We build automation equipment and sell it from a catalogue to packing plants and machine shops. Customers want to stack boxes and tend machines beside their staff, so we need a six-axis collaborative robot arm.

1. It carries 30 kg at a reach of 1800 mm, measured from the second axis to the last one with the tool pointing down.
2. Top speeds, from base to tool: 150, 150, 200, 300, 300 and 300 °/s. Every axis turns at least 300° each way, except the third, which needs 140°.
3. It returns to a taught point within ±0.1 mm.
4. It stands on our 350 mm square pedestal plate: six M16 threads on a 272 mm circle, and on the same circle two opposite 8 mm dowels, 10 mm proud, each midway between two threads.
5. Tools mount to ISO 9409-1-80-6-M8. An eight-pin M8 socket beside them gives 24 V, two inputs, two outputs and RS485.
6. It runs from our existing cabinet: 96 V DC with a brake chopper behind a 40 A fuse, 24 V, two stop channels and CAN, through one 13-contact M23 plug. Mean draw in hard work is 1400 W.
7. IP65, 0 to 50 °C, two shifts of palletizing with the shoulder turning a third of the time.
8. If power fails or either stop channel opens, every joint holds its full load. No cable runs outside.
9. The arm weighs no more than 98.5 kg, so that our installers' hoist can carry it.
10. Wiring and electronics can be reached on site without separating the joints.
11. We plan 600 a year. It is a mid-priced product: cost matters, but after uptime.
12. We have turning, milling, electronics assembly and test benches. Foundries, forges, moulders, sheet-metal shops, extruders, platers and drive makers supply us.

**Design reasoning**

**What 30 kg at 1.8 m asks of the shoulder**

The load alone puts 30 × 9.81 × 1.8 = 530 N m on the second axis. I estimate that the arm's own weight brings this to about 1027 N m, so J2 sizes the arm. J1 carries no gravity torque, but its bearing sees the same tilting moment. It can take a second drive like J2's.

I split the reach into 840 mm of upper arm, 740 mm of forearm and 220 mm from J4 to J6. For the wrist I consider three axes that cross in one point. A wrist drive with its brake and board is about 150 mm long and 110 mm across, so three of them can't share a crossing without forks and three different housings. I offset the axes instead. One housing then serves three times, 1800 castings a year from one pattern. The price is leverage: the tool face lies up to √(220² + 210²) = 304 mm from J4, so the load asks 89 N m there.

Repeatability picks the gear. One arc minute of backlash in a planetary gear moves the tool 0.52 mm at full reach, five times the allowance. I use strain wave gears, with a 20-bit encoder on each output as well as a 17-bit one on each motor. One count at J2 is 2π × 1800 / 2²⁰ = 0.011 mm at the tool.

There are three joint sizes:

- J1 and J2: size 50, 120:1, motor 12.6 N m. Through the gear at 75% that is 1134 N m, but the gear's mean limit sets the rating at 1050. Peak is 1400.
- J3: size 40, 100:1, 6.4 N m, so 480 N m. The load takes 30 × 9.81 × 0.96 = 283. The roughly 25 kg of arm beyond the elbow takes most of the rest.
- J4 to J6: size 25, 100:1, 1.8 N m, so 135 N m.

The speeds ask 3000, 3333 and 5000 rpm of the motors, which are wound to order for 96 V.

**A large gear that fits inside the barrel**

I want the shoulder barrels 218 mm across. A closed hollow gear unit of size 50 is already about that wide, and the link's seat, seal and wall would come on top. So for J1 and J2 I buy the bare component set and build the housing here, round a 120 × 180 × 25 crossed roller bearing. The housing's flange is 200 mm across. The tilting moment loads the bearing with about 2 × 1027 / 0.1485 = 13.8 kN, against a static rating of 100 kN. J3 to J6 take complete hollow units with their own bearings.

Housing, bearing plate and output flange are 7075, turned; clamp ring and hub are C45. Clamp ring and output flange seat metal to metal, and a graded shim beside each ring of the output bearing sets a nip of 0.02 to 0.04 mm. Eighteen M6 screws hold the cartridge in its link. At 14 kN each and a friction of 0.15 they hold 18 × 14 × 0.15 × 95 = 3600 N m. The brake slips at 20 × 120 = 2400 N m, so the flange never does.

Each joint is a cartridge that is built and tested on the bench: gear, frameless motor, rear bearing, spring brake, encoders and drive board, all round a cable tube that turns with the output. It slides into its link and is screwed to a ledge.

**Links with a door at every bend**

Welded tube would need machined rings at every joint and a jig for every bend. Die casting can't draw a bent hollow with inner walls. Sand casting round one core gives bend, ledges and end walls in one piece, and suits 600 a year. The alloy is A356-T6. In iron with the same 6 mm wall, the 600 mm of oval tube in the upper arm would weigh 14 kg instead of 5 and add about 37 N m at J2, which has 23 to spare.

The upper arm is about 194 × 168 mm with a 6 mm wall. Its section modulus of about 130 cm³ puts the full 1027 N m at 8 MPa, so stiffness governs, not strength. The weak places are the openings, where I double the wall in a bead round the rim. Their stress is to be tested.

The outer corner of each bend is cut off obliquely and closed by a moulded cap, seven in all. With the cap and the steel bridge behind it off, a straight key at the shoulder, the elbow and the wrists reaches the twelve screws that join the casting to its neighbour. At the shoulder these are M10 on a 100 mm circle. To hold 2400 N m each needs 27 kN, and a hardened washer spreads that on the casting. The same openings give access to boards, plugs and ties. The bridge across each one takes the cap's screws and the harness ties. The four large caps are glass-filled PBT, because they must squeeze a sponge gasket evenly; the wrist caps are PC-ABS.

**Wires that twist instead of bending**

Turning 300° each way rules out cable loops beside the joint. The wires run loose along the axis through the hollow shafts, tied on both sides, and twist. The tubes have a 30 mm bore as far as J3 and 16 mm in the wrists. J2 at rated torque and speed draws about 38 A, so each pole has two AWG12 wires. Three AWG18 a pole supply the wrists, behind a 20 A fuse on J3's board. Earth runs from casting to casting on screws of its own, and reaches the tool collar by a screw of the tool board.

Each stop channel alone drops all the brakes: one feeds the coils, the other holds the transistors in their returns.

**Getting the heat out**

In palletizing J2 averages about 800 N m at 1000 motor rpm. That is 698 W of output, so at 75% the gear loses 233 W, and with motor and drive I estimate 350 W. A rib of the casting closes round the motor casing at J1 to J3, with a gap pad between. The drive's transistors lie on the encoder housing, which passes its heat to the same casing. The wrists should lose little and cool through their gears, which a test must show.

**Assembly**

The work goes from the base outward, driving J1's output screws from under the base, J6's through the open tool collar and the rest through the openings. J1's board would block J2's screws, so it goes in after them. Then come harness, bridges and tool end, and last the base lid and the caps. For service a panel peels off and four M3 screws free the cap.

**Check against the list**

1. Reach: met, 840 + 740 + 220 = 1800 mm. Payload: not shown yet. With the tool down, the load centred on the flange and gentle acceleration, J2 needs an estimated 1027 of its 1050 N m. The weighed links have to confirm this margin of 2%, or get lighter. With the wrist tipped outward the tool face is at 1884 mm and the load adds 25 N m, just over the rating. For such poses, and for loads that hang far off the flange, the controller must hold a payload curve, drawn up from the weighed links, and refuse a heavier load.
2. Speeds: met by the ratios, to be confirmed on the wound motors. Travel: met at the joints themselves, ±360°, and ±160° at the elbow. On the pedestal J2 misses it: hanging straight down, the arm reaches 840 + 95 − 427 = 508 mm below the foot and meets the pedestal or the floor, so it can't swing right through. The forearm swings in line with the base, so no taller pedestal cures this; I ask the buyer whether J2 may stop short of it.
3. Repeatability: to be tested. The encoders allow it.
4. Pedestal: met; the 310 mm foot has six 18 mm holes on the 272 mm circle and, midway between them, two 8 mm dowel holes 12 mm deep.
5. Tool face and socket: met; a 100 mm spigot with six M8 threads on an 80 mm circle, and eight pins for the signals listed.
6. Cabinet: met; two 28 A contacts a pole carry the 40 A, and the cabinet's chopper takes the braking energy. The mean of 1400 W is an estimate, to be tested.
7. Sealing: to be tested. Duty: missed in a hot room. Turning a third of the time, J2 averages (350 + 2 × 80) / 3 = 170 W, and the smooth skin sheds about 5 W/K. It warms 34 K, so at 50 °C it would pass the grease's 80 °C. Thermistors slow the cycle there. Skin that hot also burns a hand. J2's barrel and the upper arm's tube need a plastic shroud with a fan, which keeps hands off the metal, at the cost of weight and of a skin that wipes clean. It must double the 5 W/K: the metal then warms 170 / 10 = 17 K, and a test must show that the grease, which runs hotter, stays within the other 13. The gear's 12000 hours last 2250 days at 16 / 3 hours a day; how long the wires bear twisting is to be tested.
8. Holding: met at every joint if the 24 V or a stop channel goes, missed if only the 96 V does, as by a blown fuse: the drives die while both channels keep the brakes open. Each drive board must also drop its brake when its 96 V fails. J2's brake gives 2400 N m against 1027; J3's gives 1200 and the wrists' 200, against loads below their ratings of 480 and 135. Cables: met, none outside. Contact force beside staff is to be tested: there are no torque sensors, so it has to be judged from the motor currents. Two safety scanners, for opposite corners of the pedestal, and a safety controller have to come in the box with the arm; they aren't in the model yet. They are to slow it while someone is near, until the measured force keeps within ISO/TS 15066, or stop it if no speed does; that costs cycle time. The controller must watch the slow speed, and open both stop channels if the arm exceeds it. This watch is missed so far: both encoders of a joint share one reader, one drive board and one CAN pair, so a single fault can hide a wrong speed. The motor currents are read on that same board, so a fault there can also hide that the arm is crushing a hand. A second speed signal and a second check of the force have to be worked out. Until then the arm must stop, not slow, when someone comes near, and can't work beside staff.
9. Mass: missed by estimate; with wires it is about 109 kg, some 10 kg over. The 98.5 kg in the program is a goal not yet reached. The arm must lose 10.5 kg and the shroud's weight, from casting walls and steel hubs as far as stiffness allows. If that falls short, I must ask the buyer whether it may go up in two lifts, parted at J2, to spare the hoist.
10. Access: met for the six drive boards through six of the seven caps, and for the tool board under the tool flange. The base's wiring is the weak spot: its lid faces the pedestal, so the arm must be unbolted and lifted. No joint is separated for that, unless the arm stays too heavy for the hoist: parting it at J2 would miss this need.
11. Cost: not costed; suppliers have to quote for 600 a year before release.
12. Workshops: open. The bearing seats of hub and rotor shafts are ground, and the brief lists no grinder. One must be found, or a trial must prove that turning holds the fit.

**Too heavy to hoist, too hot to touch**

The model that follows still has a bare upper arm, no scanners or safety controller with a second speed signal and force check, no brake that drops with the 96 V, and all its weight. These four hold up its release, and so does J2's travel until the buyer accepts it.

design.py (build123d, millimetres) builds the pieces and their assembly, and ends with product, the parts list, where each made piece names the folder of its shop programs. Part 1 of 3:

FILE: design.py
import math
from functools import cache

from build123d import *


class Sizes:
    """A set of named sizes."""

    def __init__(self, **sizes):
        self.__dict__.update(sizes)


# ---------------------------------------------------------------- skeleton
BASE_HEIGHT = 185  # floor to the J1 seam
SHOULDER_RISE = 242  # J1 seam to the J2 axis
SHOULDER_SIDE = 170  # J1 axis to the J2 seam
UPPER_FOOT = 211  # J2 seam to the upper arm's centre line
UPPER_LENGTH = 840  # J2 to J3
UPPER_HEAD = 205  # upper arm's centre line to the J3 seam
FORE_SIDE = 125  # J3 seam to the forearm's centre line
FORE_LENGTH = 740  # J3 to J4
WRIST_LONG = 130  # a wrist housing's leg that holds the drive
WRIST_SHORT = 90  # its leg that is screwed to the link before
SHOULDER_R, ELBOW_R, WRIST_R = 109, 95, 65
SEAM = 1  # running gap between two links
EDGE_BREAK, MOUTH_BREAK = 0.4, 0.5  # chamfers on the cut rims and on the open holes that a hand meets
J2_ANGLE, J3_ANGLE, J4_ANGLE = 19, 131, -60

# ---------------------------------------------------------------- links
# The links and the base are castings of A356, heat treated to T6 before they are milled.
# A link lies in its XY plane, one leg along X and one along Y. Each row is an elliptic guide section:
# x, y on the inside of the bend, x, y on the outside, and the half width along Z.
FORE_END = FORE_LENGTH - WRIST_SHORT
SHOULDER = Sizes(wall=7, rows=[
    (SHOULDER_RISE, SHOULDER_R, SHOULDER_RISE, -SHOULDER_R, SHOULDER_R),
    (205, SHOULDER_R, 140, -SHOULDER_R, SHOULDER_R),
    (SHOULDER_R, SHOULDER_R, -SHOULDER_R, -SHOULDER_R, SHOULDER_R),
    (SHOULDER_R, 165, -SHOULDER_R, 140, SHOULDER_R),
    (SHOULDER_R, SHOULDER_SIDE - SEAM, -SHOULDER_R, SHOULDER_SIDE - SEAM, SHOULDER_R)])
UPPER_ARM = Sizes(wall=6, rows=[
    (UPPER_FOOT, SHOULDER_R, UPPER_FOOT, -SHOULDER_R, SHOULDER_R),
    (190, SHOULDER_R, 190, -SHOULDER_R, SHOULDER_R),
    (122, SHOULDER_R, -104, -SHOULDER_R, SHOULDER_R),
    (94, 200, -100, 120, 86),
    (96, 340, -97, 340, 84),
    (95, 530, -97, 530, 83),
    (90, 630, -97, 687, 83),
    (102, UPPER_LENGTH - ELBOW_R, -97, UPPER_LENGTH + ELBOW_R, ELBOW_R),
    (185, UPPER_LENGTH - ELBOW_R, 185, UPPER_LENGTH + ELBOW_R, ELBOW_R),
    (UPPER_HEAD, UPPER_LENGTH - ELBOW_R, UPPER_HEAD, UPPER_LENGTH + ELBOW_R, ELBOW_R)])
FOREARM = Sizes(wall=5, rows=[
    (FORE_SIDE - SEAM, ELBOW_R, FORE_SIDE - SEAM, -ELBOW_R, ELBOW_R),
    (108, ELBOW_R, 105, -ELBOW_R, ELBOW_R),
    (72, ELBOW_R, -89, -ELBOW_R, 92),
    (71, 140, -71, 180, 61),
    (71, 260, -71, 260, 61),
    (68, 540, -68, 540, 63),
    (WRIST_R, FORE_END, -WRIST_R, FORE_END, WRIST_R)])
WRIST = Sizes(wall=4.5, rows=[
    (WRIST_LONG, WRIST_R, WRIST_LONG, -WRIST_R, WRIST_R),
    (105, WRIST_R, 60, -WRIST_R, WRIST_R),
    (WRIST_R, WRIST_R, -WRIST_R, -WRIST_R, WRIST_R),
    (WRIST_R, 86, -WRIST_R, 60, WRIST_R),
    (WRIST_R, WRIST_SHORT - SEAM, -WRIST_R, WRIST_SHORT - SEAM, WRIST_R)])
NOSE_BORE, NOSE_WEB = 36, 14  # cable way and end wall of the forearm's nose
CUFF, CUFF_LINE = 6, 1  # the narrow band at the forearm's end, and the width and depth of the line that sets it off

# ---------------------------------------------------------------- caps
# A steel bridge spans each opening. It takes the cap's screws and the harness ties; beside each foot stands an earth screw
SHOULDER_BRIDGE = Sizes(name="Shoulder bridge", sheet=2.5, span=146, feet=176, strap=28, m=4, earth_m=5, screws=(72, 88), screw_len=8, deck=(96, 100))
ELBOW_BRIDGE = Sizes(name="Elbow bridge", sheet=2.5, span=126, feet=148, strap=28, m=4, earth_m=5, screws=(72, 88), screw_len=8, deck=(96, 100))
WRIST_BRIDGE = Sizes(name="Wrist bridge", sheet=2, span=96, feet=108, strap=16, m=3, earth_m=4, screws=(44, 54), screw_len=6, deck=(68, 64))
# The gasket lies in a groove of the casting. A tongue on the cap's rim squeezes its middle 33%, and still 27% where it lifts the cap's ends; for that the large caps are glass-filled
GASKET, TONGUE_WIDTH, TONGUE_HEIGHT = 4, 1.6, 1.3
GASKET_LAND, TONGUE_STEP = 1.2, 0.2  # of the rims: outside the groove, and inside the tongue
LARGE_PANEL = Sizes(name="Large", half=70, dome=8, cap_plastic="PBT-GF30")  # half: to the middle of the trim ring
SMALL_PANEL = Sizes(name="Small", half=46, dome=6, cap_plastic="PC-ABS")
SHOULDER_BRIDGE.cap_height, ELBOW_BRIDGE.cap_height, WRIST_BRIDGE.cap_height = 51, 40, 36
PANEL_FULLNESS = 2.7  # exponent of the rounded square
TRIM_WIDTH, TRIM_HEIGHT, TRIM_DEPTH, PANEL_WALL = 4, 2.8, 2.5, 2.2
CAP_SEAM = 0.5
CAP_WALL, CAP_BOSS, CAP_WELL, CAP_DRAFT = 2.8, 3, 3.5, 1.5
CAP_FILLET, BOSS_FILLET = 3, CAP_WALL / 2  # inside, where wall and bosses meet the cap's top
CAP_SCREW, CLINCH_HOLE, PEG_D, SPRUE_D = 3, 4.2, 3, 4.5
GATE_POCKET, GATE_SINK = (6, 9), 0.7  # takes the gate vestiges of trim ring and panel; one on each side of the recess, so that they seat any way round
RIM_BREAK, RIM_CUTTER = 0.3, 120  # depth of the chamfer round an opening, and the point angle of its cutter
BEAD_DEPTH, BEAD_EDGE = 12, 2  # the inner edge is square for this far, so that it cuts no wire
BRIDGE_TOE = 1.25  # screw diameters from a foot's hole to its end
TIE_BAR, TIE_WINDOW, TIE_CORNER, DECK_CORNER, GUARD_WALL = 5, 7, 2, 6, 1.2


def opening(y, heading, offset):
    """The plane of a cap's seam: it faces along heading (degrees from X), offset from where the legs' axes cross."""
    out = Vector(1, 0, 0).rotate(Axis.Z, heading)
    return Plane(Vector(0, y, 0) + out * offset, x_dir=out.rotate(Axis.Z, 90 if out.Y < 0 else -90), z_dir=out)


SHOULDER_CAP = Sizes(name="Shoulder", link=SHOULDER, plane=opening(0, 225, 4), bridge=SHOULDER_BRIDGE, panel=LARGE_PANEL)
FOOT_CAP = Sizes(name="Arm foot", link=UPPER_ARM, plane=opening(0, 225, 4), bridge=SHOULDER_BRIDGE, panel=LARGE_PANEL)
HEAD_CAP = Sizes(name="Arm head", link=UPPER_ARM, plane=opening(UPPER_LENGTH, 135, 0), bridge=ELBOW_BRIDGE, panel=LARGE_PANEL)
ELBOW_CAP = Sizes(name="Elbow", link=FOREARM, plane=opening(0, 219, -7), bridge=ELBOW_BRIDGE, panel=LARGE_PANEL)
WRIST_CAP = Sizes(name="Wrist", link=WRIST, plane=opening(0, 225, 4), bridge=WRIST_BRIDGE, panel=SMALL_PANEL)

# ---------------------------------------------------------------- joint cartridges
# z = 0 is the face on which the reducer's flange seats; +z points to the output.
POWER_PINS, WRIST_POWER_PINS = (["+96V"] * count + ["GND"] * count for count in (2, 3))  # Mega-Fit as far as J3, Micro-Fit beyond
SIGNAL_PINS = ["+24V", "CANH", "STO1", "STO2", "CANL", "0V"]  # Nano-Fit, which no 96 V plug enters
INLET_PINS = [*POWER_PINS, "PE", "+24V", "STO1", "STO2", "0V", "CANH", "CANL"]  # four power contacts, earth, four for signals and two for data
PHASES, THERMISTOR_PINS, BRAKE_PINS, ENCODER_PINS = ["U", "V", "W"], ["NTC", "GND"], ["STO1", "BRAKE"], ["+5V", "GND", "RS485_A", "RS485_B"]
MEGA_FIT_AMPS, MEGA_FIT_PITCH, PEG_BEYOND, PEG_BEHIND = 23, 5.7, 5.17, 2.33  # Molex 76829, with contacts 76823 on AWG12; its pegs lie beyond the last pin, and behind the middle of the socket
MICRO_FIT_AMPS = 6.5  # Molex 43030 on AWG18, with all six contacts loaded
JOINT_TABLE = dict(
    name=("Large", "Medium", "Small"),  # J1 and J2, J3, J4 to J6
    # Strain wave gear. J3 to J6: the catalogue's hollow units 40 and 25, with output faces, seal lands and motor pilots made to order.
    # J1 and J2: a cup component set 50 in a housing that is made here (GEAR), because the hollow unit 50 is as wide as the link
    size=(50, 40, 25), ratio=(120, 100, 100), gear_nm=(688, 345, 87),
    flange_d=(200, 170, 110), flange_t=(37, 14, 9), flange_pcd=(190, 158, 102), flange_n=(18, 12, 12), flange_m=(6, 6, 4), flange_screw=(50, 25, 16),
    body_d=(176, 140, 90), body_len=(68, 40, 27.5),
    out_z=(31, 30, 21), out_d=(135, 118, 76), out_pcd=(100, 92, 60), out_m=(10, 8, 5), out_screw=(50, 30, 20), dowel=(6, 6, 4), dowel_len=(20, 20, 14),
    # from the dowel to the first and to the second screw on either side. In a wrist housing a key reaches all twelve past the next joint: the first two behind its board, the others before it
    out_start=((15, 45), (15, 45), (50, 84)),
    wave_d=(120.6, 55, 35), wave_bore=(52, 46, 29), in_z=(-60.5, -48, -33.5), in_d=(76, 70, 45), in_pcd=(61, 61, 38.5), in_m=(4, 4, 3), in_screw=(45, 45, 35),
    neck=(15, 0, 0),  # of the rotor shaft, for the input bearing that a component set lacks
    gear_grams=((1600, 650, 950), (4600, 1450, 640), (1350, 420, 190)),  # fixed part, output, wave generator
    # the links' faces; the seam seals are made to order. rib: from and to, where the link takes the heat of motor and drive
    skin_r=(SHOULDER_R, ELBOW_R, WRIST_R), ledge=(16, 14, 10), web=(14, 12, 7), web_rim=(10, 9, 6), web_hole=(74, 66, 44), disc_t=(21, 6, 4), pilot=(6, 9.5, 7.5),
    land_d=(202, 170, 110), seal_d=(212, 180, 120), seal_w=(7, 6, 5), rib=((-74, -92), (-43, -56), None),
    # motor, stacked and wound to order for 96 V; amps: r.m.s. at its continuous torque
    stator_d=(150, 115, 70), stack=(35, 35, 25), winding=(7.5, 7, 5), gap_d=(116, 90, 55), rotor_bore=(98, 72, 45), slots=(36, 24, 18), poles=(42, 20, 16),
    motor_nm=(12.6, 6.4, 1.8), motor_amps=(38, 22, 9.5), motor_grams=((1230, 800, 850), (990, 270, 640), (270, 50, 150)),
    casing_d=(157, 122, 76), collar_d=(174, 138, 89), casing_t=(28, 18, 4), casing_pcd=(165, 130, 83), casing_n=(8, 6, 6), casing_m=(4, 4, 3), casing_screw=(35, 25, 10), lead_notch=(20, 20, 12),
    # at the joint, N m and degrees a second. Rated: the motor through the gear at 75%, or the gear's limit of mean torque if that is lower; peak: the gear's repeated peak.
    # J2 nears its rating only with the full load at full reach; the mean of a palletizing cycle is about 800 N m at 1000 rpm, at which its gear lasts over 12000 hours (L10).
    # It can't keep that up without pauses: it loses about 350 W (80 W while it only holds) and the sealed skin sheds 5 W/K, so turning a third of the time warms it 35 K. The thermistors slow a cycle that runs hotter
    rated=(1050, 480, 135), peak=(1400, 730, 204), speed=(150, 200, 300),
    # each brake holds about twice its joint's full load or more, and slips under the gear's limit of momentary torque
    brake_d=(130, 110, 68), brake_len=(28, 26, 17), brake_pcd=(120, 100, 61), brake_m=(4, 4, 3), brake_screw=(25, 25, 16), sink_screw=(45, 45, 30), brake_nm=(20, 12, 2), brake_amps=(0.5, 0.3, 0.2),
    brake_grams=((1800, 190), (1150, 130), (270, 30)),
    # the encoder housing is the drive's heat sink. In the arm its skirt passes the brake and slides over the casing, on thermal paste
    skirt_d=(157, 122, 68), skirt=(36, 34, 2), sink_d=(164, 136, 88),
    # bearings, tube and encoders, which the large and the medium joint share
    rear=("Arm", "Arm", "Wrist"),
    journal=(50, 50, 30), bearing_d=(65, 65, 42), shaft_bore=(41, 41, 24), flats=(47, 47, 28), ring_seat=(46, 46, 27), boss_d=(72, 72, 48),
    tube_d=(38, 38, 22), tube_bore=(30, 30, 16), tube_nose=(33, 35, 20), tube_seat=(35, 35, 20), bush_bore=(27, 27, 14), steady_d=(44, 44, 27), steady_w=(5, 5, 4),
    track_d=(76, 76, 48), inner_track_d=(55, 55, 34), reader_pcd=(64, 64, 39),
    board_d=(150, 136, 88), board_pcd=(140, 126, 80), board_hole=(34, 34, 20), pad=((18, 80), (18, 80), (12, 40)), pad_x=(-42, -42, -25.5), lead_bay=(34, 34, 22),
    # sockets on the drive board; of the bus, the one that comes in and the one that goes on
    power_plugs=(((6, 42), (6, -42)), ((6, 40), (10, -44)), ((-2, 37), (-2, -37))), mega_fits=(2, 1, 0), bus_plugs=(((37, 47), (37, 36)), ((33, 47), (33, 36)), ((19, 19), (29.5, 17.5))),
    motor_plug_x=(-25.5, -25.5, -16.3), thermistor_plug=((-62, -17), (-56, -15.5), (-14, -35.5)), signal_plug=((53, 6), (43, 6), (25, 5.5)),
)
CROSSED_ROLLER_BEARING_D = 120  # bore
CROSSED_ROLLER_BEARING_OD = 180  # outer diameter
CROSSED_ROLLER_BEARING_B = 25  # width
CROSSED_ROLLER_BEARING_PITCH = 148.5  # rollers' circle
CROSSED_ROLLER_BEARING_ROLLER = 9.5  # roller diameter, about
CROSSED_ROLLER_BEARING_SEAM = 180  # diameter at which the split shows
# The large gear. Cup component set 50: circular spline, flexspline and its boss; crossed roller bearing; input bearing 70 x 90 x 10; two shaft seals; inner ring IR 35 x 40 x 17, on which the fast seal runs
GEAR = Sizes(spline_d=170, spline_w=22, spline_pcd=150, spline_n=16, spline_m=8, spline_screw=40, spline_thread=19, pitch_d=127, cup_len=34.5, cup_wall=1.5,
             boss_d=80, boss_t=10.5, boss_bore=40, boss_pcd=60, boss_n=8, boss_m=14, boss_screw=25, boss_thread=18, boss_z=-1, boss_pilot=4,
             bearing=(CROSSED_ROLLER_BEARING_D, CROSSED_ROLLER_BEARING_OD, CROSSED_ROLLER_BEARING_B), shoulders=(133, 164), room_d=135, input_bearing=(70, 90, 10), output_seal=(135, 160, 12), tube_seal=(40, 52, 7),
             sleeve=(35, 40, 17), sleeve_grip=0.03, land_w=4.5, input_shoulder=(85, 1.5), retainer_d=115, retainer_t=1.5, retainer_pcd=107, retainer_m=3, retainer_screw=8,
             bench_m=4, bench_screw=16, bench_thread=12, clamp_pilot=2, lightening=(82, 12, 36))  # lightening holes of the rotor shaft: circle, diameter, depth
GEAR.spline_z = GEAR.boss_z - GEAR.cup_len  # where the circular spline seats
GEAR.plate_z = GEAR.spline_z - GEAR.spline_w
GEAR.head_z = GEAR.plate_z - 2
# Clamp ring, output flange and retainer all seat metal to metal. Beside each bearing ring lies a shim, picked from steps of 0.02 to suit the measured ring and seat, so that the ring is nipped 0.02 to 0.04
SHIM_T, NIP = 0.5, 0.03
OUTER_SHIM, INNER_SHIM, INPUT_SHIM = (GEAR.shoulders[1], GEAR.bearing[1] - 1), (GEAR.bearing[0] + 1, GEAR.shoulders[0]), (GEAR.input_shoulder[0] - 1, GEAR.input_bearing[1] - 0.5)  # bore, outside
OUT_SCREWS, IN_SCREWS, BRAKE_SCREWS, SINK_SCREWS, BOARD_SCREWS = 12, 6, 2, 4, 4
BRAKE_START, SINK_START, READER_START, BOARD_START = 90, 45, 60, 45  # angle of each circle's first hole
KEY_WAY = 5  # room for the 4 mm key of a wrist's output screws
PLAY, LINK_PLAY, BOND, PRESS = 0.03, 0.1, 0.05, 0.015  # on the diameter: a turned pilot's clearance, a link's, a bonded seat's; a ground bearing seat's interference
DOWEL_PLAY = 0.2  # the pilot centres a link, the dowel only clocks it
SPIGOT, BEARING_W, ROTOR_COLLAR, AIR_GAP = 1.5, 7, 1.5, 0.6
COLLAR_RELIEF = 1  # chamfer by which the large rotor shaft's collar passes the retainer's screw heads
# Each encoder ring slides 1 mm either way on its seat. It is set to a gauge that stands on the brake's rear face, as the reader's housing does, and locked by two set screws
ENCODER_ROOM, ENCODER_FLOOR, READER_T, READ_GAP, SINK_T = 13.5, 6.5, 4, 0.5, 6
TRACK_Z, SHAFT_END = READER_T + READ_GAP - ENCODER_ROOM, -6  # from the brake's rear face
SET_M, SET_LEN, SET_ANGLES, MOTOR_SET_Z, OUTPUT_SET_Z = 2, 3, (0, 90), -3, -11
SPACER, LAND, PAD_T, BOARD_T, BOARD_HOLE = 4, 2.8, 1.5, 1.6, 3.2  # the land rises from the heat sink toward the transistors
WRAP_T, WRAP_GAP, RIB_STOCK = 1, 0.8, 2  # the gap pad round a casing: free, and squeezed in the link's rib
BUSH_STEM, BUSH_HEAD, BUSH_GRIP = 8, 7, 0.08
LIP_SQUEEZE = 0.3
LEAD_IN = 2 * math.tan(math.radians(15))  # of the cone that leads a seal's lip onto its land: diameter to length


def joint_size(column):
    """One column of the table, with the levels along the axis that follow from it."""
    j = Sizes(**{name: row[column] for name, row in JOINT_TABLE.items()})
    j.seat_d, j.pilot_d, j.rib_d = j.body_d + LINK_PLAY, j.out_d + LINK_PLAY, j.collar_d + 2 * WRAP_GAP  # the links' bores
    j.face_z = j.out_z + j.disc_t  # where the next link seats
    j.step_z = j.face_z - j.pilot  # floor of the next link's skirt
    j.dowel_floor = j.face_z + j.dowel + 1.5  # the link's blind hole shuts the dowel in
    j.rotor_z = j.in_z - j.neck - ROTOR_COLLAR  # front end of the rotor
    j.stack_z = j.rotor_z - 2 - j.stack  # rear end of the laminations
    j.hub_z = j.stack_z - 2  # rear end of the rotor
    j.in_head_z = j.in_z + 2 * j.in_m - j.in_screw if j.neck else j.hub_z
    j.wall_z = j.stack_z - j.winding - 2  # inside of the casing's rear wall
    j.brake_z = j.wall_z - BEARING_W - 0.5
    j.encoder_z = j.brake_z - j.brake_len
    j.floor_z = j.encoder_z - ENCODER_ROOM
    j.rear_z = j.floor_z - ENCODER_FLOOR
    j.board_z = j.rear_z - SPACER
    j.tube_ends = j.face_z + 5, j.rear_z - 1
    j.brake_head_z, j.sink_head_z = (j.brake_z + 1.5 * j.brake_m - length for length in (j.brake_screw, j.sink_screw))
    j.spot_d = j.out_pcd + 2 * j.out_m + 2  # back face under the output screws
    return j


HEAD_D = {3: 5.5, 4: 7, 5: 8.5, 6: 10, 8: 13, 10: 16, 14: 21}  # ISO 4762
KEY = {3: 2.5, 4: 3, 5: 4, 6: 5, 8: 6, 10: 8, 14: 12}
WASHER_T = {5: 1, 8: 1.6, 10: 2}  # ISO 10673, two screw diameters across
PITCH = {2: 0.4, 3: 0.5, 4: 0.7, 5: 0.8, 6: 1, 8: 1.25, 10: 1.5, 14: 2}
CLEAR = {3: 3.4, 4: 4.5, 5: 5.5, 6: 6.6, 8: 9, 10: 11, 14: 15.5}
TAP_DRILL = {3: 2.5, 4: 3.3, 5: 4.2, 6: 5, 8: 6.8, 10: 8.5, 14: 12}
LARGE, MEDIUM, SMALL = (joint_size(column) for column in range(3))
GEAR.bearing_z = LARGE.out_z - GEAR.bearing[2]
GEAR.rim_z = LARGE.out_z - GEAR.clamp_pilot  # the outer ring stands proud of its housing, and centres the clamp ring
GEAR.flange_head_z = LARGE.out_z + 7
GEAR.shoulder_z = GEAR.bearing_z - SHIM_T + NIP  # of housing and hub
GEAR.retainer_z = LARGE.in_z - GEAR.input_bearing[2] - SHIM_T + NIP
GEAR.sleeve_z = LARGE.in_z + 3.5

# ---------------------------------------------------------------- base
FOOT_D, FOOT_RIM = 310, 16
FLARE = [(152, FOOT_RIM), (133, 38), (118, 62), (111.5, 86), (110, 110)]  # radius, height
COLUMN_TOP_R = 108.6  # one degree of draft on the column
BASE_BORE = (208, 202)  # at the floor and under the web
FLOOR_BOLTS, FLOOR_PCD, FLOOR_HOLE, FLOOR_SPOT = 6, 272, 18, 32  # for M16
POCKET_W, POCKET_BACK, POCKET_FLOOR, BOLT_SEAT = 41, 115, 15, 13
SPOT_BREAK = 1  # cast chamfer round each bolt seat, where no cutter passes the column
FLOOR_DOWEL, FLOOR_DOWEL_DEPTH = 8, 12
LID_D, LID_T, LID_PCD, LID_RECESS, LID_M, LID_THREAD, LID_SCREWS = 242, 2, 230, 7, 4, 8, 6
LID_GASKET, LID_REBATE, LID_REBATE_DEPTH = 2, 220, 1.4  # the lid seats on metal, and the gasket lies inside its screws
BASE_LUG_Z, BASE_LUG_T = 18, 9  # lugs for the harness bridge and the earth screws
EARTH_ANGLES, EARTH_SPOT, EARTH_Z, TAG_T = (120, 60), 16, 19.5, 0.8  # all earth screws have bare seats, masked from the paint
INLET_Z, INLET_Y, INLET_HOLE, INLET_SPOT, INLET_PCD, INLET_WALL, INLET_THREAD = 98, 107, 20, 42, 32, 11, 6  # M23 flange socket with its own O-ring, holes 22.6 square

# ---------------------------------------------------------------- tool end, in J6's frame
COLLAR_LINE, LIGHT_Z, COLLAR_END, RIM_END, TOOL_FACE = 24, 56, 67, 72, 80
LINE_WIDTH, LINE_DEPTH = 1, 0.6
COLLAR_BORE, COLLAR_NECK, RIM_PCD, RIM_SCREWS, RIM_M = 102, 122, 113, 8, 5
FITTING_Z, BUTTON, BUTTON_DEPTH, PLUG_SPOT, PLUG_DEPTH, PLUG_THREAD, PLUG_PITCH = 39, (18, 9), 6, 16, 6, 10, 0.75
BUTTON_HOLE, LAMP_HOLE, LAMP_Z = 6, 5, 60
TOOL_D = 100  # ISO 9409-1-80: 100 h8
TOOL_BACK, TOOL_FLOOR = 60, 5
LENS_GATE_PCD, LENS_RELIEF_W, LENS_RELIEF_DEPTH = 125, 3, 0.6  # a groove under the flange's rim clears the light ring's gate vestige at any angle
O_RING_BORE, O_RING_CORD, O_RING_Z, GROOVE_ROOT, GROOVE_W = 99, 1.5, 65, 99.7, 2  # squeezed 23%
TOOL_PCD, TOOL_M, TOOL_THREADS, TOOL_RECESS, TOOL_RECESS_DEPTH, TOOL_PIN = 80, 8, 6, 50, 6, 8  # ISO 9409-1-80-6-M8
TOOL_BOARD, TOOL_BOARD_CORNER, TOOL_BOARD_PCD, TOOL_SPACER = 70, 4.5, 86, 8
TOOL_PLUG_R, GROMMET_BORE = 27, 3
TOOL_BUS_PINS, BUTTON_PINS, LAMP_PINS = ["+24V", "0V", "CANH", "CANL", "PE"], ["BUTTON", "0V"], ["+24V", "LAMP"]
TOOL_PINS = ["RS485_A", "RS485_B", "DI2", "DI1", "TOOL_24V", "DO2", "DO1", "0V"]


# ================================================================ sketches and common features
def chamfered(profile):
    """(radius, z) corners of a turned profile that is given as (diameter, z) or (diameter, z, chamfer)."""
    corners, points = [Vector(p[0] / 2, p[1]) for p in profile], []
    for k, (corner, given) in enumerate(zip(corners, profile)):
        if len(given) == 3:
            points += [corner + (other - corner).normalized() * given[2] for other in (corners[k - 1], corners[(k + 1) % len(corners)])]
        else:
            points.append(corner)
    return [(p.X, p.Y) for p in points]


def turned(profile, at=Plane.XY):
    """The body of revolution of a profile about the Z axis of a plane."""
    with BuildPart(mode=Mode.PRIVATE) as body:
        revolve(Face(Wire.make_polygon([(r, 0, z) for r, z in chamfered(profile)])), Axis.Z)
    return at * body.part


def circle_of(pcd, count, start=0):
    """x, y of the holes of a bolt circle."""
    angles = [math.radians(start + 360 * k / count) for k in range(count)]
    return [(pcd / 2 * math.cos(a), pcd / 2 * math.sin(a)) for a in angles]


def rods(points, d, z0, z1, at=Plane.XY):
    """A cylinder from z0 to z1 at each point: holes, where they are subtracted."""
    return [at * Solid.make_cylinder(d / 2, abs(z1 - z0), Plane((x, y, min(z0, z1)))) for x, y in points]


def blind_threads(points, m, z, depth, at=Plane.XY):
    """Tapped holes from the face at z (a negative depth goes down), drilled three pitches deeper."""
    run_on = math.copysign(3 * PITCH[m], depth)
    return rods(points, m, z, z + depth, at) + rods(points, TAP_DRILL[m], z + depth, z + depth + run_on, at)


def rim_break(d, z, side, at=Plane.XY):
    """What a chamfer takes off the outer edge of a round face at z, which looks along side."""
    inner, outer = d - 2 * (EDGE_BREAK + 1), d + 2
    return turned([(inner, z + side), (outer, z + side), (outer, z - side * (EDGE_BREAK + 1))], at)


def mouth_breaks(points, d, z, side, size=MOUTH_BREAK):
    """What a chamfer takes off the mouths of holes in such a face."""
    cone = turned([(0, z + side), (d + 2 * (size + 1), z + side), (d - 2, z - side * (size + 1)), (0, z - side * (size + 1))])
    return [Pos(x, y) * cone for x, y in points]


def ring(outer, inner, z0, z1, edge=0.3):
    return [(inner, z0, edge), (outer, z0, edge), (outer, z1, edge), (inner, z1, edge)]


def loop(points):
    """A smooth closed outline through evenly spaced points."""
    return Wire([Edge.make_spline([Vector(p) for p in points], periodic=True, parameters=list(range(len(points) + 1)))])


# ================================================================ links
def spans(link, wall):
    """Three sections for each guide row: half way to the row before, the row, and half way to the next, all set in by the wall."""
    rows = link.rows
    joins = [rows[0], *([(a + b) / 2 for a, b in zip(*pair)] for pair in zip(rows[1:-2], rows[2:-1])), rows[-1]]
    for span in zip(joins, rows[1:], joins[1:]):
        sides = []
        for column, hand in ((0, 90), (2, -90)):
            start, corner, end = (Vector(row[column], row[column + 1]) for row in span)
            first, last = ((q - p).normalized().rotate(Axis.Z, hand) for p, q in ((start, corner), (corner, end)))
            sides.append((start + first * wall, corner + (first + last) * wall / (1 + first.dot(last)), end + last * wall))
        yield [(inner, outer, row[4] - wall) for inner, outer, row in zip(*sides, span)]


@cache
def skin(link, wall=0):
    """A link's outer body, lofted from span to span without a crease, or with a wall the room inside it."""
    faces, weights = [], [1, 1 / 3, 1 / 3, 1]  # these weights make a half ellipse

    def half(inner, outer, width, side):
        return [inner, inner + Vector(0, 0, 2 * side * width), outer + Vector(0, 0, 2 * side * width), outer]

    stretches = list(spans(link, wall))
    for span in stretches:
        faces += [Face.make_bezier_surface([half(*section, side) for section in span], [weights] * 3) for side in (1, -1)]
    for section in (stretches[0][0], stretches[-1][-1]):
        faces.append(Face(Wire([Edge.make_bezier(*half(*section, side), weights=weights) for side in (1, -1)])))
    return Solid(Shell(faces)).fix()


# A seat takes a cartridge; a socket is screwed to a cartridge's output. Both lie as the cartridge's own frame does.
J1_SOCKET = Plane((0, 0, BASE_HEIGHT), (1, 0, 0), (0, 0, -1))
J1_SEAT = Plane((SHOULDER_RISE, 0, 0), (0, 1, 0), (1, 0, 0))
J2_SOCKET = Plane((0, SHOULDER_SIDE, 0), (1, 0, 0), (0, -1, 0))
J2_SEAT = Plane((UPPER_FOOT, 0, 0), (0, -1, 0), (1, 0, 0))
J3_SEAT = Plane((UPPER_HEAD, UPPER_LENGTH, 0), (0, -1, 0), (1, 0, 0))
J3_SOCKET = Plane((FORE_SIDE, 0, 0), (0, 1, 0), (-1, 0, 0))
NOSE = Plane((0, FORE_END, 0), (1, 0, 0), (0, 1, 0))
WRIST_SEAT = Plane((WRIST_LONG, 0, 0), (0, 1, 0), (1, 0, 0))
WRIST_SOCKET = Plane((0, WRIST_SHORT, 0), (1, 0, 0), (0, -1, 0))
SHOULDER.seats, SHOULDER.sockets, SHOULDER.caps = [(LARGE, J1_SEAT)], [(LARGE, J2_SOCKET)], [SHOULDER_CAP]
UPPER_ARM.seats, UPPER_ARM.sockets, UPPER_ARM.caps = [(LARGE, J2_SEAT), (MEDIUM, J3_SEAT)], [], [FOOT_CAP, HEAD_CAP]
FOREARM.seats, FOREARM.sockets, FOREARM.caps = [], [(MEDIUM, J3_SOCKET)], [ELBOW_CAP]
WRIST.seats, WRIST.sockets, WRIST.caps = [(SMALL, WRIST_SEAT)], [(SMALL, WRIST_SOCKET)], [WRIST_CAP]


def ledge_profile(j):
    """The end wall behind a seat, which runs out into the link's wall."""
    return [(0, 1), (j.flange_d + 30, 1), (j.flange_d + 30, -j.ledge - 16), (j.flange_d + 1, -j.ledge), (0, -j.ledge)]


def rib_profile(j):
    """The ring round a motor, as cast, with a lead-in toward the seat."""
    (front, back), bore, outside = j.rib, j.rib_d - 2 * RIB_STOCK, 2 * j.skin_r + 70
    return [(bore, front - RIB_STOCK), (j.rib_d + 3, front + 1.5), (outside, front + 2.5), (outside, back - 1), (bore, back)]


def web_profile(j):
    """The dished end wall behind a socket."""
    back = j.face_z + j.web + 1.5
    return [(0, 0), (j.flange_d + 70, 0), (j.flange_d + 70, j.step_z + j.web_rim), (j.out_d + 3.5 * j.web_rim, j.step_z + j.web_rim), (j.out_d + j.web_rim, back), (0, back)]


def socket_profile(j):
    """What is bored out of a socket: seal seat, skirt, pilot, cable way and the back face under the screws."""
    seal_z, back = SEAM + 0.5 + j.seal_w, j.face_z + j.web
    return [(0, 0), (j.seal_d + 3, 0), (j.seal_d, SEAM + 0.5), (j.seal_d, seal_z), (j.flange_d + 3, seal_z), (j.flange_d + 3, j.step_z), (j.pilot_d + 1, j.step_z), (j.pilot_d, j.step_z + 0.5),
            (j.pilot_d, j.face_z), (j.web_hole, j.face_z), (j.web_hole, back), (j.spot_d, back), (j.spot_d, back + 2), (0, back + 2)]


def flange_holes(j):
    return circle_of(j.flange_pcd, j.flange_n, 180 / j.flange_n)


def output_holes(j):
    first, second = j.out_start
    step = (360 - 2 * second) / (OUT_SCREWS - 3)
    return [circle_of(j.out_pcd, 1, angle)[0] for angle in (first, *(second + k * step for k in range(OUT_SCREWS - 2)), -first)]


def dowel_hole(j):
    return circle_of(j.out_pcd, 1)


def lug_holes(bridge):
    return circle_of(bridge.feet, 2, 90)


def earth_holes(bridge):
    return [(-bridge.strap / 2 - 11, side * (bridge.feet / 2 - 2)) for side in (1, -1)]


def seat_cuts(j, at):
    bores = [[(0, 1), (j.seat_d + 3, 1), (j.seat_d, -0.5), (j.seat_d, -j.ledge - 1), (0, -j.ledge - 1)]]
    if j.rib:
        bores.append([(0, -j.ledge), (j.rib_d, -j.ledge), (j.rib_d, j.rib[1] - 1), (0, j.rib[1] - 1)])
    return [*(turned(bore, at) for bore in bores), *rods(flange_holes(j), j.flange_m, 1, -j.ledge - 1, at)]


def socket_cuts(j, at):
    return [turned(socket_profile(j), at), *rods(output_holes(j), CLEAR[j.out_m], j.face_z - 1, j.face_z + j.web + 1, at), *rods(dowel_hole(j), j.dowel + DOWEL_PLAY, j.face_z - 1, j.dowel_floor, at)]


def lugs(holes, m, z0, z1):
    """Pads that stand in from a casting's wall to take screws."""
    with BuildPart(mode=Mode.PRIVATE) as pads:
        with BuildSketch(Plane.XY.offset(z0)):
            with Locations(*(Pos(x, y) * Rot(0, 0, math.degrees(math.atan2(y, x))) * Pos(17, 0) for x, y in holes)):
                SlotCenterToCenter(30, 2 * m + 6)
        extrude(amount=z1 - z0)
    return pads.part


def bead_radii(cap, z, walls):
    """So many walls in from the skin, which meets the seam at a slant."""
    slopes = [(below - at_seam) / BEAD_DEPTH for below, at_seam in zip(seam_radii(cap, -BEAD_DEPTH), seam_radii(cap, 0))]
    return inset(seam_radii(cap, z), walls * cap.link.wall, slopes)


def in_halves(section):
    """A section whose outline is divided where the core box parts."""
    return Face(Wire([section.edge().trim(start, start + 0.5) for start in (0, 0.5)]))


def rim_radii(cap, z):
    """The slope of the chamfer round an opening, z above the rim."""
    return inset(seam_radii(cap, -RIM_BREAK), (z + RIM_BREAK) * math.tan(math.radians(RIM_CUTTER / 2)))


def opening_break(cap):
    """What that chamfer takes off."""
    with BuildPart(mode=Mode.PRIVATE) as waste:
        loft([in_halves(outline(rim_radii(cap, -2), z)) for z in (-1, 1)], ruled=True)
        loft([in_halves(outline(rim_radii(cap, z), z)) for z in (-1, 1)], ruled=True, mode=Mode.SUBTRACT)
    return cap.plane * waste.part


def bead(cap):
    """Doubles the wall round an opening, where the link's torque gathers, and carries the gasket's groove and the lugs."""
    top, run_out = 4, -2 * BEAD_DEPTH
    with BuildPart(mode=Mode.PRIVATE) as rim:
        add(rods([(0, 0)], 4 * SHOULDER_R, run_out, top))
        sections = [in_halves(outline(bead_radii(cap, z, walls), z)) for z, walls in ((run_out, 0.5), (-BEAD_DEPTH, 2), (-BEAD_EDGE, 2))]
        loft([*sections, Pos(0, 0, top + BEAD_EDGE) * sections[-1]], ruled=True, mode=Mode.SUBTRACT)
        add([lugs(lug_holes(cap.bridge), cap.bridge.m, -BEAD_DEPTH, top), lugs(earth_holes(cap.bridge), cap.bridge.earth_m, -3 * cap.bridge.earth_m, top)])
    return cap.plane * rim.part


@cache
def room(link):
    """The hollow of a link as cast."""
    with BuildPart(mode=Mode.PRIVATE) as hollow:
        add(skin(link, link.wall))
        add([turned(ledge_profile(j), at) for j, at in link.seats] + [turned(web_profile(j), at) for j, at in link.sockets], mode=Mode.SUBTRACT)
        add([bead(cap) for cap in link.caps], mode=Mode.SUBTRACT)
        for j, at in link.seats:
            if j.rib:
                add(turned(rib_profile(j), at), mode=Mode.SUBTRACT)
        if link is FOREARM:
            add(turned([(0, 1), (150, 1), (150, -34), (SMALL.flange_d - 14, -5), (0, -5)], NOSE), mode=Mode.SUBTRACT)
            add(turned([(0, -9), (SMALL.flange_d - 15, -9), (SMALL.flange_d - 15, 3), (SMALL.out_d - 4, SMALL.face_z - NOSE_WEB), (0, SMALL.face_z - NOSE_WEB)], NOSE))
    return hollow.part


def nose_profile():
    """The forearm's end has the sizes of a small cartridge's output, so that all three wrist housings are alike."""
    j = SMALL
    return [(0, -2), (j.flange_d, -2), (j.flange_d, j.step_z - 2, 0.5), (j.out_d - PLAY, j.step_z - 2), (j.out_d - PLAY, j.face_z, 0.5), (0, j.face_z)]


def link_casting(link):
    with BuildPart() as casting:
        add(skin(link))
        add([rim_break(2 * j.skin_r, 0, 1, at) for j, at in link.seats] + [rim_break(2 * j.skin_r, SEAM, -1, at) for j, at in link.sockets], mode=Mode.SUBTRACT)
        if link is FOREARM:
            add(rim_break(2 * WRIST_R, 0, 1, NOSE), mode=Mode.SUBTRACT)
            add(turned(nose_profile(), NOSE))
        for cap in link.caps:
            split(bisect_by=cap.plane, keep=Keep.BOTTOM)
            add(opening_break(cap), mode=Mode.SUBTRACT)
        add(room(link), mode=Mode.SUBTRACT)
        for cap in link.caps:
            add(cap.plane * make_cap_gasket(cap), mode=Mode.SUBTRACT)
            add(blind_threads(lug_holes(cap.bridge), cap.bridge.m, 0, -2 * cap.bridge.m + 0.5, cap.plane), mode=Mode.SUBTRACT)
            add(blind_threads(earth_holes(cap.bridge), cap.bridge.earth_m, 0, -2 * cap.bridge.earth_m - 0.5, cap.plane), mode=Mode.SUBTRACT)
        for j, at in link.seats:
            add(seat_cuts(j, at), mode=Mode.SUBTRACT)
        for j, at in link.sockets:
            add(socket_cuts(j, at), mode=Mode.SUBTRACT)
        if link is FOREARM:
            through = (SMALL.face_z + 1, SMALL.face_z - NOSE_WEB - 1)
            add(rods([(0, 0)], NOSE_BORE, *through, NOSE) + rods(output_holes(SMALL), SMALL.out_m, *through, NOSE), mode=Mode.SUBTRACT)
            add(rods(dowel_hole(SMALL), SMALL.dowel, SMALL.face_z + 1, dowel_z(SMALL) - 1, NOSE), mode=Mode.SUBTRACT)
            with BuildSketch(NOSE.offset(-CUFF)):
                Circle(WRIST_R + CUFF_LINE)
                Circle(WRIST_R - CUFF_LINE, mode=Mode.SUBTRACT)
            extrude(amount=-CUFF_LINE, mode=Mode.SUBTRACT)
    return casting.part


def make_shoulder():
    return link_casting(SHOULDER)


def make_upper_arm():
    return link_casting(UPPER_ARM)


def make_forearm():
    return link_casting(FOREARM)


def make_wrist_housing():
    return link_casting(WRIST)


# ================================================================ base
def base_body():
    """The flared column with its bolt pockets, solid."""
    top = BASE_HEIGHT - SEAM
    with BuildPart(mode=Mode.PRIVATE) as body:
        with BuildSketch(Plane.XZ):
            with BuildLine():
                Polyline(FLARE[-1], (COLUMN_TOP_R, top), (0, top), (0, 0), (FOOT_D / 2, 0), (FOOT_D / 2 - 0.5, FOOT_RIM - 2), FLARE[0])
                Spline(*FLARE, tangents=((-1, 1), (-0.02, 1)))
            make_face()
        revolve(axis=Axis.Z)
        with BuildSketch(Plane.XY.offset(POCKET_FLOOR)):
            with PolarLocations(POCKET_BACK + 40, FLOOR_BOLTS):
                SlotOverall(80, POCKET_W)
        extrude(amount=70, taper=-1.5, mode=Mode.SUBTRACT)
    return body.part


def base_room():
    with BuildPart(mode=Mode.PRIVATE) as hollow:
        add(turned([(0, -5), (BASE_BORE[0], -5), (BASE_BORE[1], BASE_HEIGHT - LARGE.step_z - LARGE.web_rim + 0.5, 5), (0, BASE_HEIGHT - LARGE.step_z - LARGE.web_rim + 0.5)]))
        add(turned(web_profile(LARGE), J1_SOCKET), mode=Mode.SUBTRACT)
        add([lugs(BASE_LUG_HOLES + BASE_EARTH_HOLES, SHOULDER_BRIDGE.earth_m, BASE_LUG_Z, BASE_LUG_Z + BASE_LUG_T), *rods([(0, 0)], INLET_SPOT, 0, -INLET_WALL, INLET)], mode=Mode.SUBTRACT)
    return hollow.part


INLET = Plane((0, INLET_Y, INLET_Z), (1, 0, 0), (0, 1, 0))
LID_HOLES = circle_of(LID_PCD, LID_SCREWS, 30)
INLET_HOLES = circle_of(INLET_PCD, 4, 45)
FLOOR_HOLES = circle_of(FLOOR_PCD, FLOOR_BOLTS)
FLOOR_DOWELS = circle_of(FLOOR_PCD, 2, 90)
BASE_LUG_HOLES = circle_of(SHOULDER_BRIDGE.feet, 2)
BASE_EARTH_HOLES = [circle_of(SHOULDER_BRIDGE.feet, 1, angle)[0] for angle in EARTH_ANGLES]


def make_base():
    with BuildPart() as base:
        add(base_body())
        add(base_room(), mode=Mode.SUBTRACT)
        add(socket_cuts(LARGE, J1_SOCKET), mode=Mode.SUBTRACT)
        add(rods(FLOOR_HOLES, FLOOR_HOLE, 0, BOLT_SEAT) + rods(FLOOR_HOLES, FLOOR_SPOT, BOLT_SEAT, FOOT_RIM), mode=Mode.SUBTRACT)
        add(rods(FLOOR_DOWELS, FLOOR_DOWEL, 0, FLOOR_DOWEL_DEPTH), mode=Mode.SUBTRACT)
        add(rods([(0, 0)], LID_D + 1, 0, LID_RECESS) + blind_threads(LID_HOLES, LID_M, LID_RECESS, LID_THREAD), mode=Mode.SUBTRACT)
        add(rods([(0, 0)], LID_REBATE, 0, LID_RECESS + LID_REBATE_DEPTH) + rods(BASE_LUG_HOLES, SHOULDER_BRIDGE.m, BASE_LUG_Z, BASE_LUG_Z + BASE_LUG_T), mode=Mode.SUBTRACT)
        add(rods(BASE_EARTH_HOLES, EARTH_SPOT, BASE_LUG_Z, EARTH_Z) + rods(BASE_EARTH_HOLES, SHOULDER_BRIDGE.earth_m, EARTH_Z, BASE_LUG_Z + BASE_LUG_T), mode=Mode.SUBTRACT)
        add(rods([(0, 0)], INLET_SPOT, 0, 10, INLET) + rods([(0, 0)], INLET_HOLE, 0, -INLET_WALL, INLET) + blind_threads(INLET_HOLES, 3, 0, -INLET_THREAD, INLET), mode=Mode.SUBTRACT)
        add([rim_break(FOOT_D, 0, -1), rim_break(2 * COLUMN_TOP_R, SEAM, -1, J1_SOCKET), *mouth_breaks([(0, 0)], LID_D + 1, 0, -1)], mode=Mode.SUBTRACT)
        add(mouth_breaks(FLOOR_HOLES, FLOOR_HOLE, 0, -1) + mouth_breaks(FLOOR_HOLES, FLOOR_HOLE, BOLT_SEAT, 1) + mouth_breaks(FLOOR_DOWELS, FLOOR_DOWEL, 0, -1), mode=Mode.SUBTRACT)
        add(mouth_breaks(FLOOR_HOLES, FLOOR_SPOT, POCKET_FLOOR, 1, SPOT_BREAK), mode=Mode.SUBTRACT)
    return base.part


def make_base_lid():
    with BuildPart() as lid:
        with BuildSketch():
            Circle(LID_D / 2)
        extrude(amount=LID_T)
        add(rods(LID_HOLES, CLEAR[LID_M], 0, LID_T), mode=Mode.SUBTRACT)
    return lid.part


def make_base_gasket():
    """Self-adhesive foam, drawn at its free thickness."""
    with BuildPart() as gasket:
        with BuildSketch():
            Circle((LID_REBATE - 1) / 2)
            Circle(BASE_BORE[0] / 2, mode=Mode.SUBTRACT)
        extrude(amount=LID_GASKET)
    return gasket.part


# ================================================================ caps, in the frame of their seam
RAYS = circle_of(2, 32)


@cache
def seam_radii(cap, z):
    """How far the link's skin lies from the cap's axis along each ray, z above the seam."""
    origin, radii = cap.plane.from_local_coords((0, 0, z)), []
    for c, s in RAYS:
        way = cap.plane.x_dir * c + cap.plane.y_dir * s
        hits = [(point - origin).dot(way) for point, _ in skin(cap.link).find_intersection_points(Axis(origin, way))]
        radii.append(min(hit for hit in hits if hit > 0))
    return radii


def rounded_square(half):
    return [half / (abs(c) ** PANEL_FULLNESS + abs(s) ** PANEL_FULLNESS) ** (1 / PANEL_FULLNESS) for c, s in RAYS]


def inset(radii, by, slopes=None):
    """The radii of an outline that lies further in; on a sloping wall, measured square to the wall."""
    step, count = 2 * math.pi / len(radii), len(radii)
    turns = [(radii[(k + 1) % count] - radii[k - 1]) / (2 * step * radii[k]) for k in range(count)]
    return [r - by * math.hypot(1, turn, slope) for r, turn, slope in zip(radii, turns, slopes or [0] * count)]


def outline(radii, z):
    return Face(loop([(r * c, r * s, z) for r, (c, s) in zip(radii, RAYS)]))


def cap_radii(cap, z, wall):
    """The cap leaves the seam in line with the link's skin, and turns in to the rounded square of its panel."""
    rise = cap.bridge.cap_height - CAP_SEAM
    t, radii, slopes = (z - CAP_SEAM) / rise, [], []
    for below, first, last in zip(seam_radii(cap, 0), seam_radii(cap, CAP_SEAM), rounded_square(cap.panel.half + TRIM_WIDTH / 2 + 1)):
        knee = first + min((first - below) / CAP_SEAM, -0.04) * rise / 2
        radii.append((1 - t) ** 2 * first + 2 * t * (1 - t) * knee + t * t * last)
        slopes.append(2 * ((1 - t) * (knee - first) + t * (last - knee)) / rise)
    return inset(radii, wall, slopes)


def cap_outline(cap, z, wall=0):
    return outline(cap_radii(cap, z, wall), z)


def deck_z(bridge):
    """The top of the bridge, on which the cap's bosses stand."""
    return bridge.cap_height - TRIM_DEPTH - CAP_WALL - CAP_BOSS


def cap_screws(bridge):
    return [(i * bridge.screws[0] / 2, k * bridge.screws[1] / 2) for i in (-1, 1) for k in (-1, 1)]


def cap_pegs(bridge):
    """Two pegs set the cap on the bridge, one way round only."""
    return [(4, k * bridge.screws[1] / 2) for k in (-1, 1)]


def gasket_radii(cap, across=0):
    """The line that lies this far in from the gasket's middle."""
    return inset(seam_radii(cap, CAP_SEAM), GASKET_LAND + GASKET / 2 + across)

def seam_band(cap, width, depth):
    """A band along the gasket's middle, from the cap's rim down."""
    with BuildPart(mode=Mode.PRIVATE) as band:
        for side, mode in ((-1, Mode.ADD), (1, Mode.SUBTRACT)):
            loft([outline(gasket_radii(cap, side * width / 2), z) for z in (CAP_SEAM - depth, CAP_SEAM)], ruled=True, mode=mode)
    return band.part


def cap_body(cap):
    """The cap as seen from outside: solid, with its tongue, the panel's recess and its gate pockets, the screws' wells and the stub of the sprue."""
    top = cap.bridge.cap_height
    with BuildPart(mode=Mode.PRIVATE) as body:
        loft([cap_outline(cap, CAP_SEAM + (top - CAP_SEAM) * k / 5) for k in range(6)])
        add(seam_band(cap, TONGUE_WIDTH, TONGUE_HEIGHT))
        extrude(outline(rounded_square(cap.panel.half + TRIM_WIDTH / 2 + 0.15), top - TRIM_DEPTH), TRIM_DEPTH + 1, dir=(0, 0, 1), mode=Mode.SUBTRACT)
        with BuildSketch(Plane.XY.offset(top - TRIM_DEPTH)):
            with Locations(*cap_screws(cap.bridge)):
                Circle(3.6)
        extrude(amount=-CAP_WELL, taper=3, mode=Mode.SUBTRACT)
        with BuildSketch(Plane.XY.offset(top - TRIM_DEPTH)):  # the inner half of the panel's land stays whole, for the sealing tape
            with PolarLocations(cap.panel.half + (TRIM_WIDTH - GATE_POCKET[0]) / 2, 4):
                RectangleRounded(*GATE_POCKET, 1)
        extrude(amount=-GATE_SINK, taper=3, mode=Mode.SUBTRACT)
        add(turned([(0, top - TRIM_DEPTH), (SPRUE_D + 0.2, top - TRIM_DEPTH), (SPRUE_D, top), (0, top)]))
    return body.part


def cap_room(cap):
    """The inside of the cap, with the screw holes. The wall widens toward the rim, to carry the tongue."""
    deck, rim = deck_z(cap.bridge), gasket_radii(cap, TONGUE_WIDTH / 2 + TONGUE_STEP)
    with BuildPart(mode=Mode.PRIVATE) as hollow:
        loft([cap_outline(cap, (deck + CAP_BOSS) * k / 5, CAP_WALL) for k in range(6)])
        fillet(hollow.faces().filter_by(Plane.XY).sort_by(Axis.Z)[-1].edges(), CAP_FILLET)
        loft([outline(inset(rim, (z - CAP_SEAM) * math.tan(math.radians(CAP_DRAFT))), z) for z in (-1, cap.bridge.cap_height)], mode=Mode.INTERSECT)
        for points, radius, height in ((cap_screws(cap.bridge), 5.6, CAP_BOSS), (cap_pegs(cap.bridge), PEG_D / 2, CAP_BOSS + 2)):
            with BuildSketch(Plane.XY.offset(deck + CAP_BOSS)):
                with Locations(*points):
                    Circle(radius)
            extrude(amount=-height, taper=CAP_DRAFT, mode=Mode.SUBTRACT)
        fillet(hollow.edges().filter_by(GeomType.CIRCLE).group_by(SortBy.RADIUS)[-1], BOSS_FILLET)
        add(rods(cap_screws(cap.bridge), CLEAR[CAP_SCREW], deck - 1, deck + CAP_WALL))
    return hollow.part


def make_cap(cap):
    with BuildPart() as shell:
        add(cap_body(cap))
        add(cap_room(cap), mode=Mode.SUBTRACT)
    return shell.part


def make_cap_gasket(cap):
    """Sponge strip with its ends bonded, drawn at its free height."""
    with BuildPart() as gasket:
        add(seam_band(cap, GASKET, GASKET))
    return gasket.part


def trim_outlines(panel):
    return [outline(rounded_square(panel.half + side * TRIM_WIDTH / 2), 0) for side in (1, -1)]


def make_trim_ring(panel):
    """The ring that closes the joint between a cap and its panel."""
    outer, inner = trim_outlines(panel)
    with BuildPart() as trim:
        extrude(outer, TRIM_HEIGHT, dir=(0, 0, 1))
        extrude(inner, TRIM_HEIGHT, dir=(0, 0, 1), mode=Mode.SUBTRACT)
    return trim.part


def panel_dome(panel, inside=False):
    """The panel as a solid, or the hollow under it, which leaves a land for the adhesive."""
    half = panel.half - TRIM_WIDTH / 2 - 0.15
    first, drop = (1 - 4 / half, PANEL_WALL) if inside else (1, 0)
    levels = [(first * f, TRIM_DEPTH - drop + panel.dome * (1 - (first * f) ** 2)) for f in (1, 0.8, 0.6, 0.4, 0.2, 0.05)]
    with BuildPart(mode=Mode.PRIVATE) as dome:
        loft([outline(rounded_square(half * f), z) for f, z in levels])
        extrude(dome.faces().filter_by(Plane.XY).sort_by(Axis.Z)[0], levels[0][1], dir=(0, 0, -1))
    return dome.part


def make_panel(panel):
    """The domed panel that hides a cap's screws."""
    with BuildPart() as shell:
        add(panel_dome(panel))
        add(panel_dome(panel, inside=True), mode=Mode.SUBTRACT)
    return shell.part


def tie_windows(bridge):
    """Middle and size of the two windows that leave a bar for cable ties at the deck's edge."""
    return [((TIE_BAR + TIE_WINDOW / 2 - bridge.deck[0] / 2, side * bridge.deck[1] / 5), (TIE_WINDOW, bridge.deck[1] / 4)) for side in (-1, 1)]


def make_bridge(bridge):
    """A hat section; all inside bend radii are one sheet thickness."""
    t, top, leg, toe = bridge.sheet, deck_z(bridge), bridge.span / 2, bridge.feet / 2 + BRIDGE_TOE * bridge.m
    with BuildPart() as hat:
        with BuildSketch(Plane.YZ) as side:
            half = [(toe, 0), (toe, t), (leg, t), (leg, top)], [(leg - t, top - t), (leg - t, 0)]
            Polygon(*half[0], *[(-y, z) for y, z in half[0][::-1] + half[1][::-1]], *half[1], align=None)
            for corners, radius in (({(leg, t), (leg - t, top - t)}, t), ({(leg, top), (leg - t, 0)}, 2 * t)):
                fillet([v for v in side.vertices() if any(math.dist((abs(v.X), v.Y), c) < 0.01 for c in corners)], radius)
        extrude(amount=bridge.strap / 2, both=True)
        with BuildSketch(Plane.XY.offset(top - t)):
            RectangleRounded(*bridge.deck, DECK_CORNER)
            for middle, size in tie_windows(bridge):
                with Locations(middle):
                    RectangleRounded(*size, TIE_CORNER, mode=Mode.SUBTRACT)
        extrude(amount=t)
        add(rods(lug_holes(bridge), CLEAR[bridge.m], 0, t), mode=Mode.SUBTRACT)
        add(rods(cap_screws(bridge), CLINCH_HOLE, top - t, top) + rods(cap_pegs(bridge), PEG_D + 0.2, top - t, top), mode=Mode.SUBTRACT)
    return hat.part


def guard_length(bridge):
    return bridge.deck[1] - 2 * DECK_CORNER


def make_edge_guard(bridge):
    """A length of rubber channel on the tie bar keeps the wires off the steel. z = 0 is the top of the deck."""
    with BuildPart() as guard:
        with BuildSketch(Plane.XZ.shift_origin((TIE_BAR - bridge.deck[0] / 2, 0, -bridge.sheet / 2))):
            Rectangle(TIE_BAR + GUARD_WALL, bridge.sheet + 2 * GUARD_WALL, align=(Align.MAX, Align.CENTER))
            Rectangle(TIE_BAR, bridge.sheet, align=(Align.MAX, Align.CENTER), mode=Mode.SUBTRACT)
        extrude(amount=guard_length(bridge) / 2, both=True)
    return guard.part


# ================================================================ joint cartridge: made pieces
def casing_holes(j):
    return circle_of(j.casing_pcd, j.casing_n, 180 / j.casing_n)


def input_holes(j):
    return circle_of(j.in_pcd, IN_SCREWS)


def brake_holes(j):
    return circle_of(j.brake_pcd, BRAKE_SCREWS, BRAKE_START)


def sink_holes(j):
    """The encoder housing's screws pass through the brake into the casing."""
    return circle_of(j.brake_pcd, SINK_SCREWS, SINK_START)


def board_holes(j):
    return circle_of(j.board_pcd, BOARD_SCREWS, BOARD_START)


def reader_holes(j):
    return circle_of(j.reader_pcd, 2, READER_START)


def dowel_z(j):
    return j.face_z + j.dowel + 1 - j.dowel_len


def bonded_dowel_z(j):
    """In a bought unit the dowel slides in with retaining compound, so that no press force crosses the unit's bearing"""
    return j.out_z - 1.5 * j.dowel


def casing_profile(j):
    front, back, outside = -j.body_len, -j.body_len - j.casing_t, j.casing_d - LINK_PLAY
    return [(j.stator_d + BOND, front, 0.5), (j.collar_d, front, 0.3), (j.collar_d, back, 0.3), (outside, back), (outside, j.brake_z, 0.5),
            (j.boss_d - PLAY, j.brake_z), (j.boss_d - PLAY, j.brake_z - SPIGOT, 0.4), (j.bearing_d - 4, j.brake_z - SPIGOT), (j.bearing_d - 4, j.wall_z - BEARING_W),
            (j.bearing_d + PLAY, j.wall_z - BEARING_W), (j.bearing_d + PLAY, j.wall_z, 0.5), (j.stator_d - 3, j.wall_z), (j.stator_d - 3, j.stack_z), (j.stator_d + BOND, j.stack_z)]


def lead_notch(way, inner, width, z0, z1):
    """A round-ended slot along +X or -X, from the radius inner out through the wall."""
    with BuildPart(mode=Mode.PRIVATE) as slot:
        with BuildSketch(Plane.XY.offset(z0)):
            with Locations((way * (inner + 30), 0)):
                SlotOverall(60, width)
        extrude(amount=z1 - z0)
    return slot.part


def casing_notch(j):
    return -1, j.stator_d / 2 - j.lead_notch / 2 - 1, j.lead_notch, j.brake_z, j.stack_z - 0.5


def make_motor_casing(j):
    """Holds the stator and the rotor's rear bearing, and carries the brake."""
    with BuildPart() as casing:
        add(turned(casing_profile(j)))
        add(rods(casing_holes(j), CLEAR[j.casing_m], -j.body_len, -j.body_len - j.casing_t), mode=Mode.SUBTRACT)
        add(rods(brake_holes(j) + sink_holes(j), j.brake_m, j.brake_z, j.wall_z), mode=Mode.SUBTRACT)
        add(lead_notch(*casing_notch(j)), mode=Mode.SUBTRACT)
    return casing.part


def shaft_profile(j, grinding_stock=0):
    shoulder, end, seat, collar = j.wall_z + 0.5, j.encoder_z + SHAFT_END, j.journal + PRESS + grinding_stock, j.rotor_z + ROTOR_COLLAR
    front_seat, front_shoulder = GEAR.input_bearing[0] + PRESS + grinding_stock, j.in_z - GEAR.input_bearing[2]
    rim = (j.rotor_bore + 3, collar)
    neck = [(front_seat, j.in_z, 0.5), (front_seat, front_shoulder), (j.in_d, front_shoulder), (j.in_d, collar), (*rim, COLLAR_RELIEF)] if j.neck else [rim]
    return [(j.shaft_bore, j.in_z + 3, 0.3), (j.wave_bore - PLAY, j.in_z + 3, 0.5), (j.wave_bore - PLAY, j.in_z), *neck, (j.rotor_bore + 3, j.rotor_z),
            (j.rotor_bore - BOND, j.rotor_z), (j.rotor_bore - BOND, j.hub_z, 0.3), (j.journal + 2.5, j.hub_z), (j.journal + 2.5, shoulder),
            (seat, shoulder), (seat, j.brake_z), (j.journal - 0.1, j.brake_z - 1), (j.journal - 0.1, j.encoder_z, 0.4),
            (j.ring_seat - PLAY, j.encoder_z), (j.ring_seat - PLAY, end, 0.3), (j.shaft_bore, end)]


def lightening_holes():
    return circle_of(GEAR.lightening[0], 2 * IN_SCREWS, 90 / IN_SCREWS)


def disc_z(j):
    """Front of the brake disc's hub, where the shaft's flats end."""
    return j.brake_z - 3


def make_rotor_shaft(j):
    """Hollow; screwed to the wave generator. Two flats drive the brake disc."""
    with BuildPart() as shaft:
        add(turned(shaft_profile(j)))
        add(rods(input_holes(j), CLEAR[j.in_m], j.in_z, j.hub_z), mode=Mode.SUBTRACT)
        if j is LARGE:
            add(rods(input_holes(j), counterbore(j.in_m), j.in_head_z, j.hub_z) + rods(lightening_holes(), GEAR.lightening[1], j.hub_z, j.hub_z + GEAR.lightening[2]), mode=Mode.SUBTRACT)
        with BuildSketch(Plane.XY.offset(disc_z(j))):
            with PolarLocations(j.flats / 2 + 5, 2, start_angle=90):
                Rectangle(10, j.journal)
        extrude(amount=-j.brake_len - 5, mode=Mode.SUBTRACT)
    return shaft.part
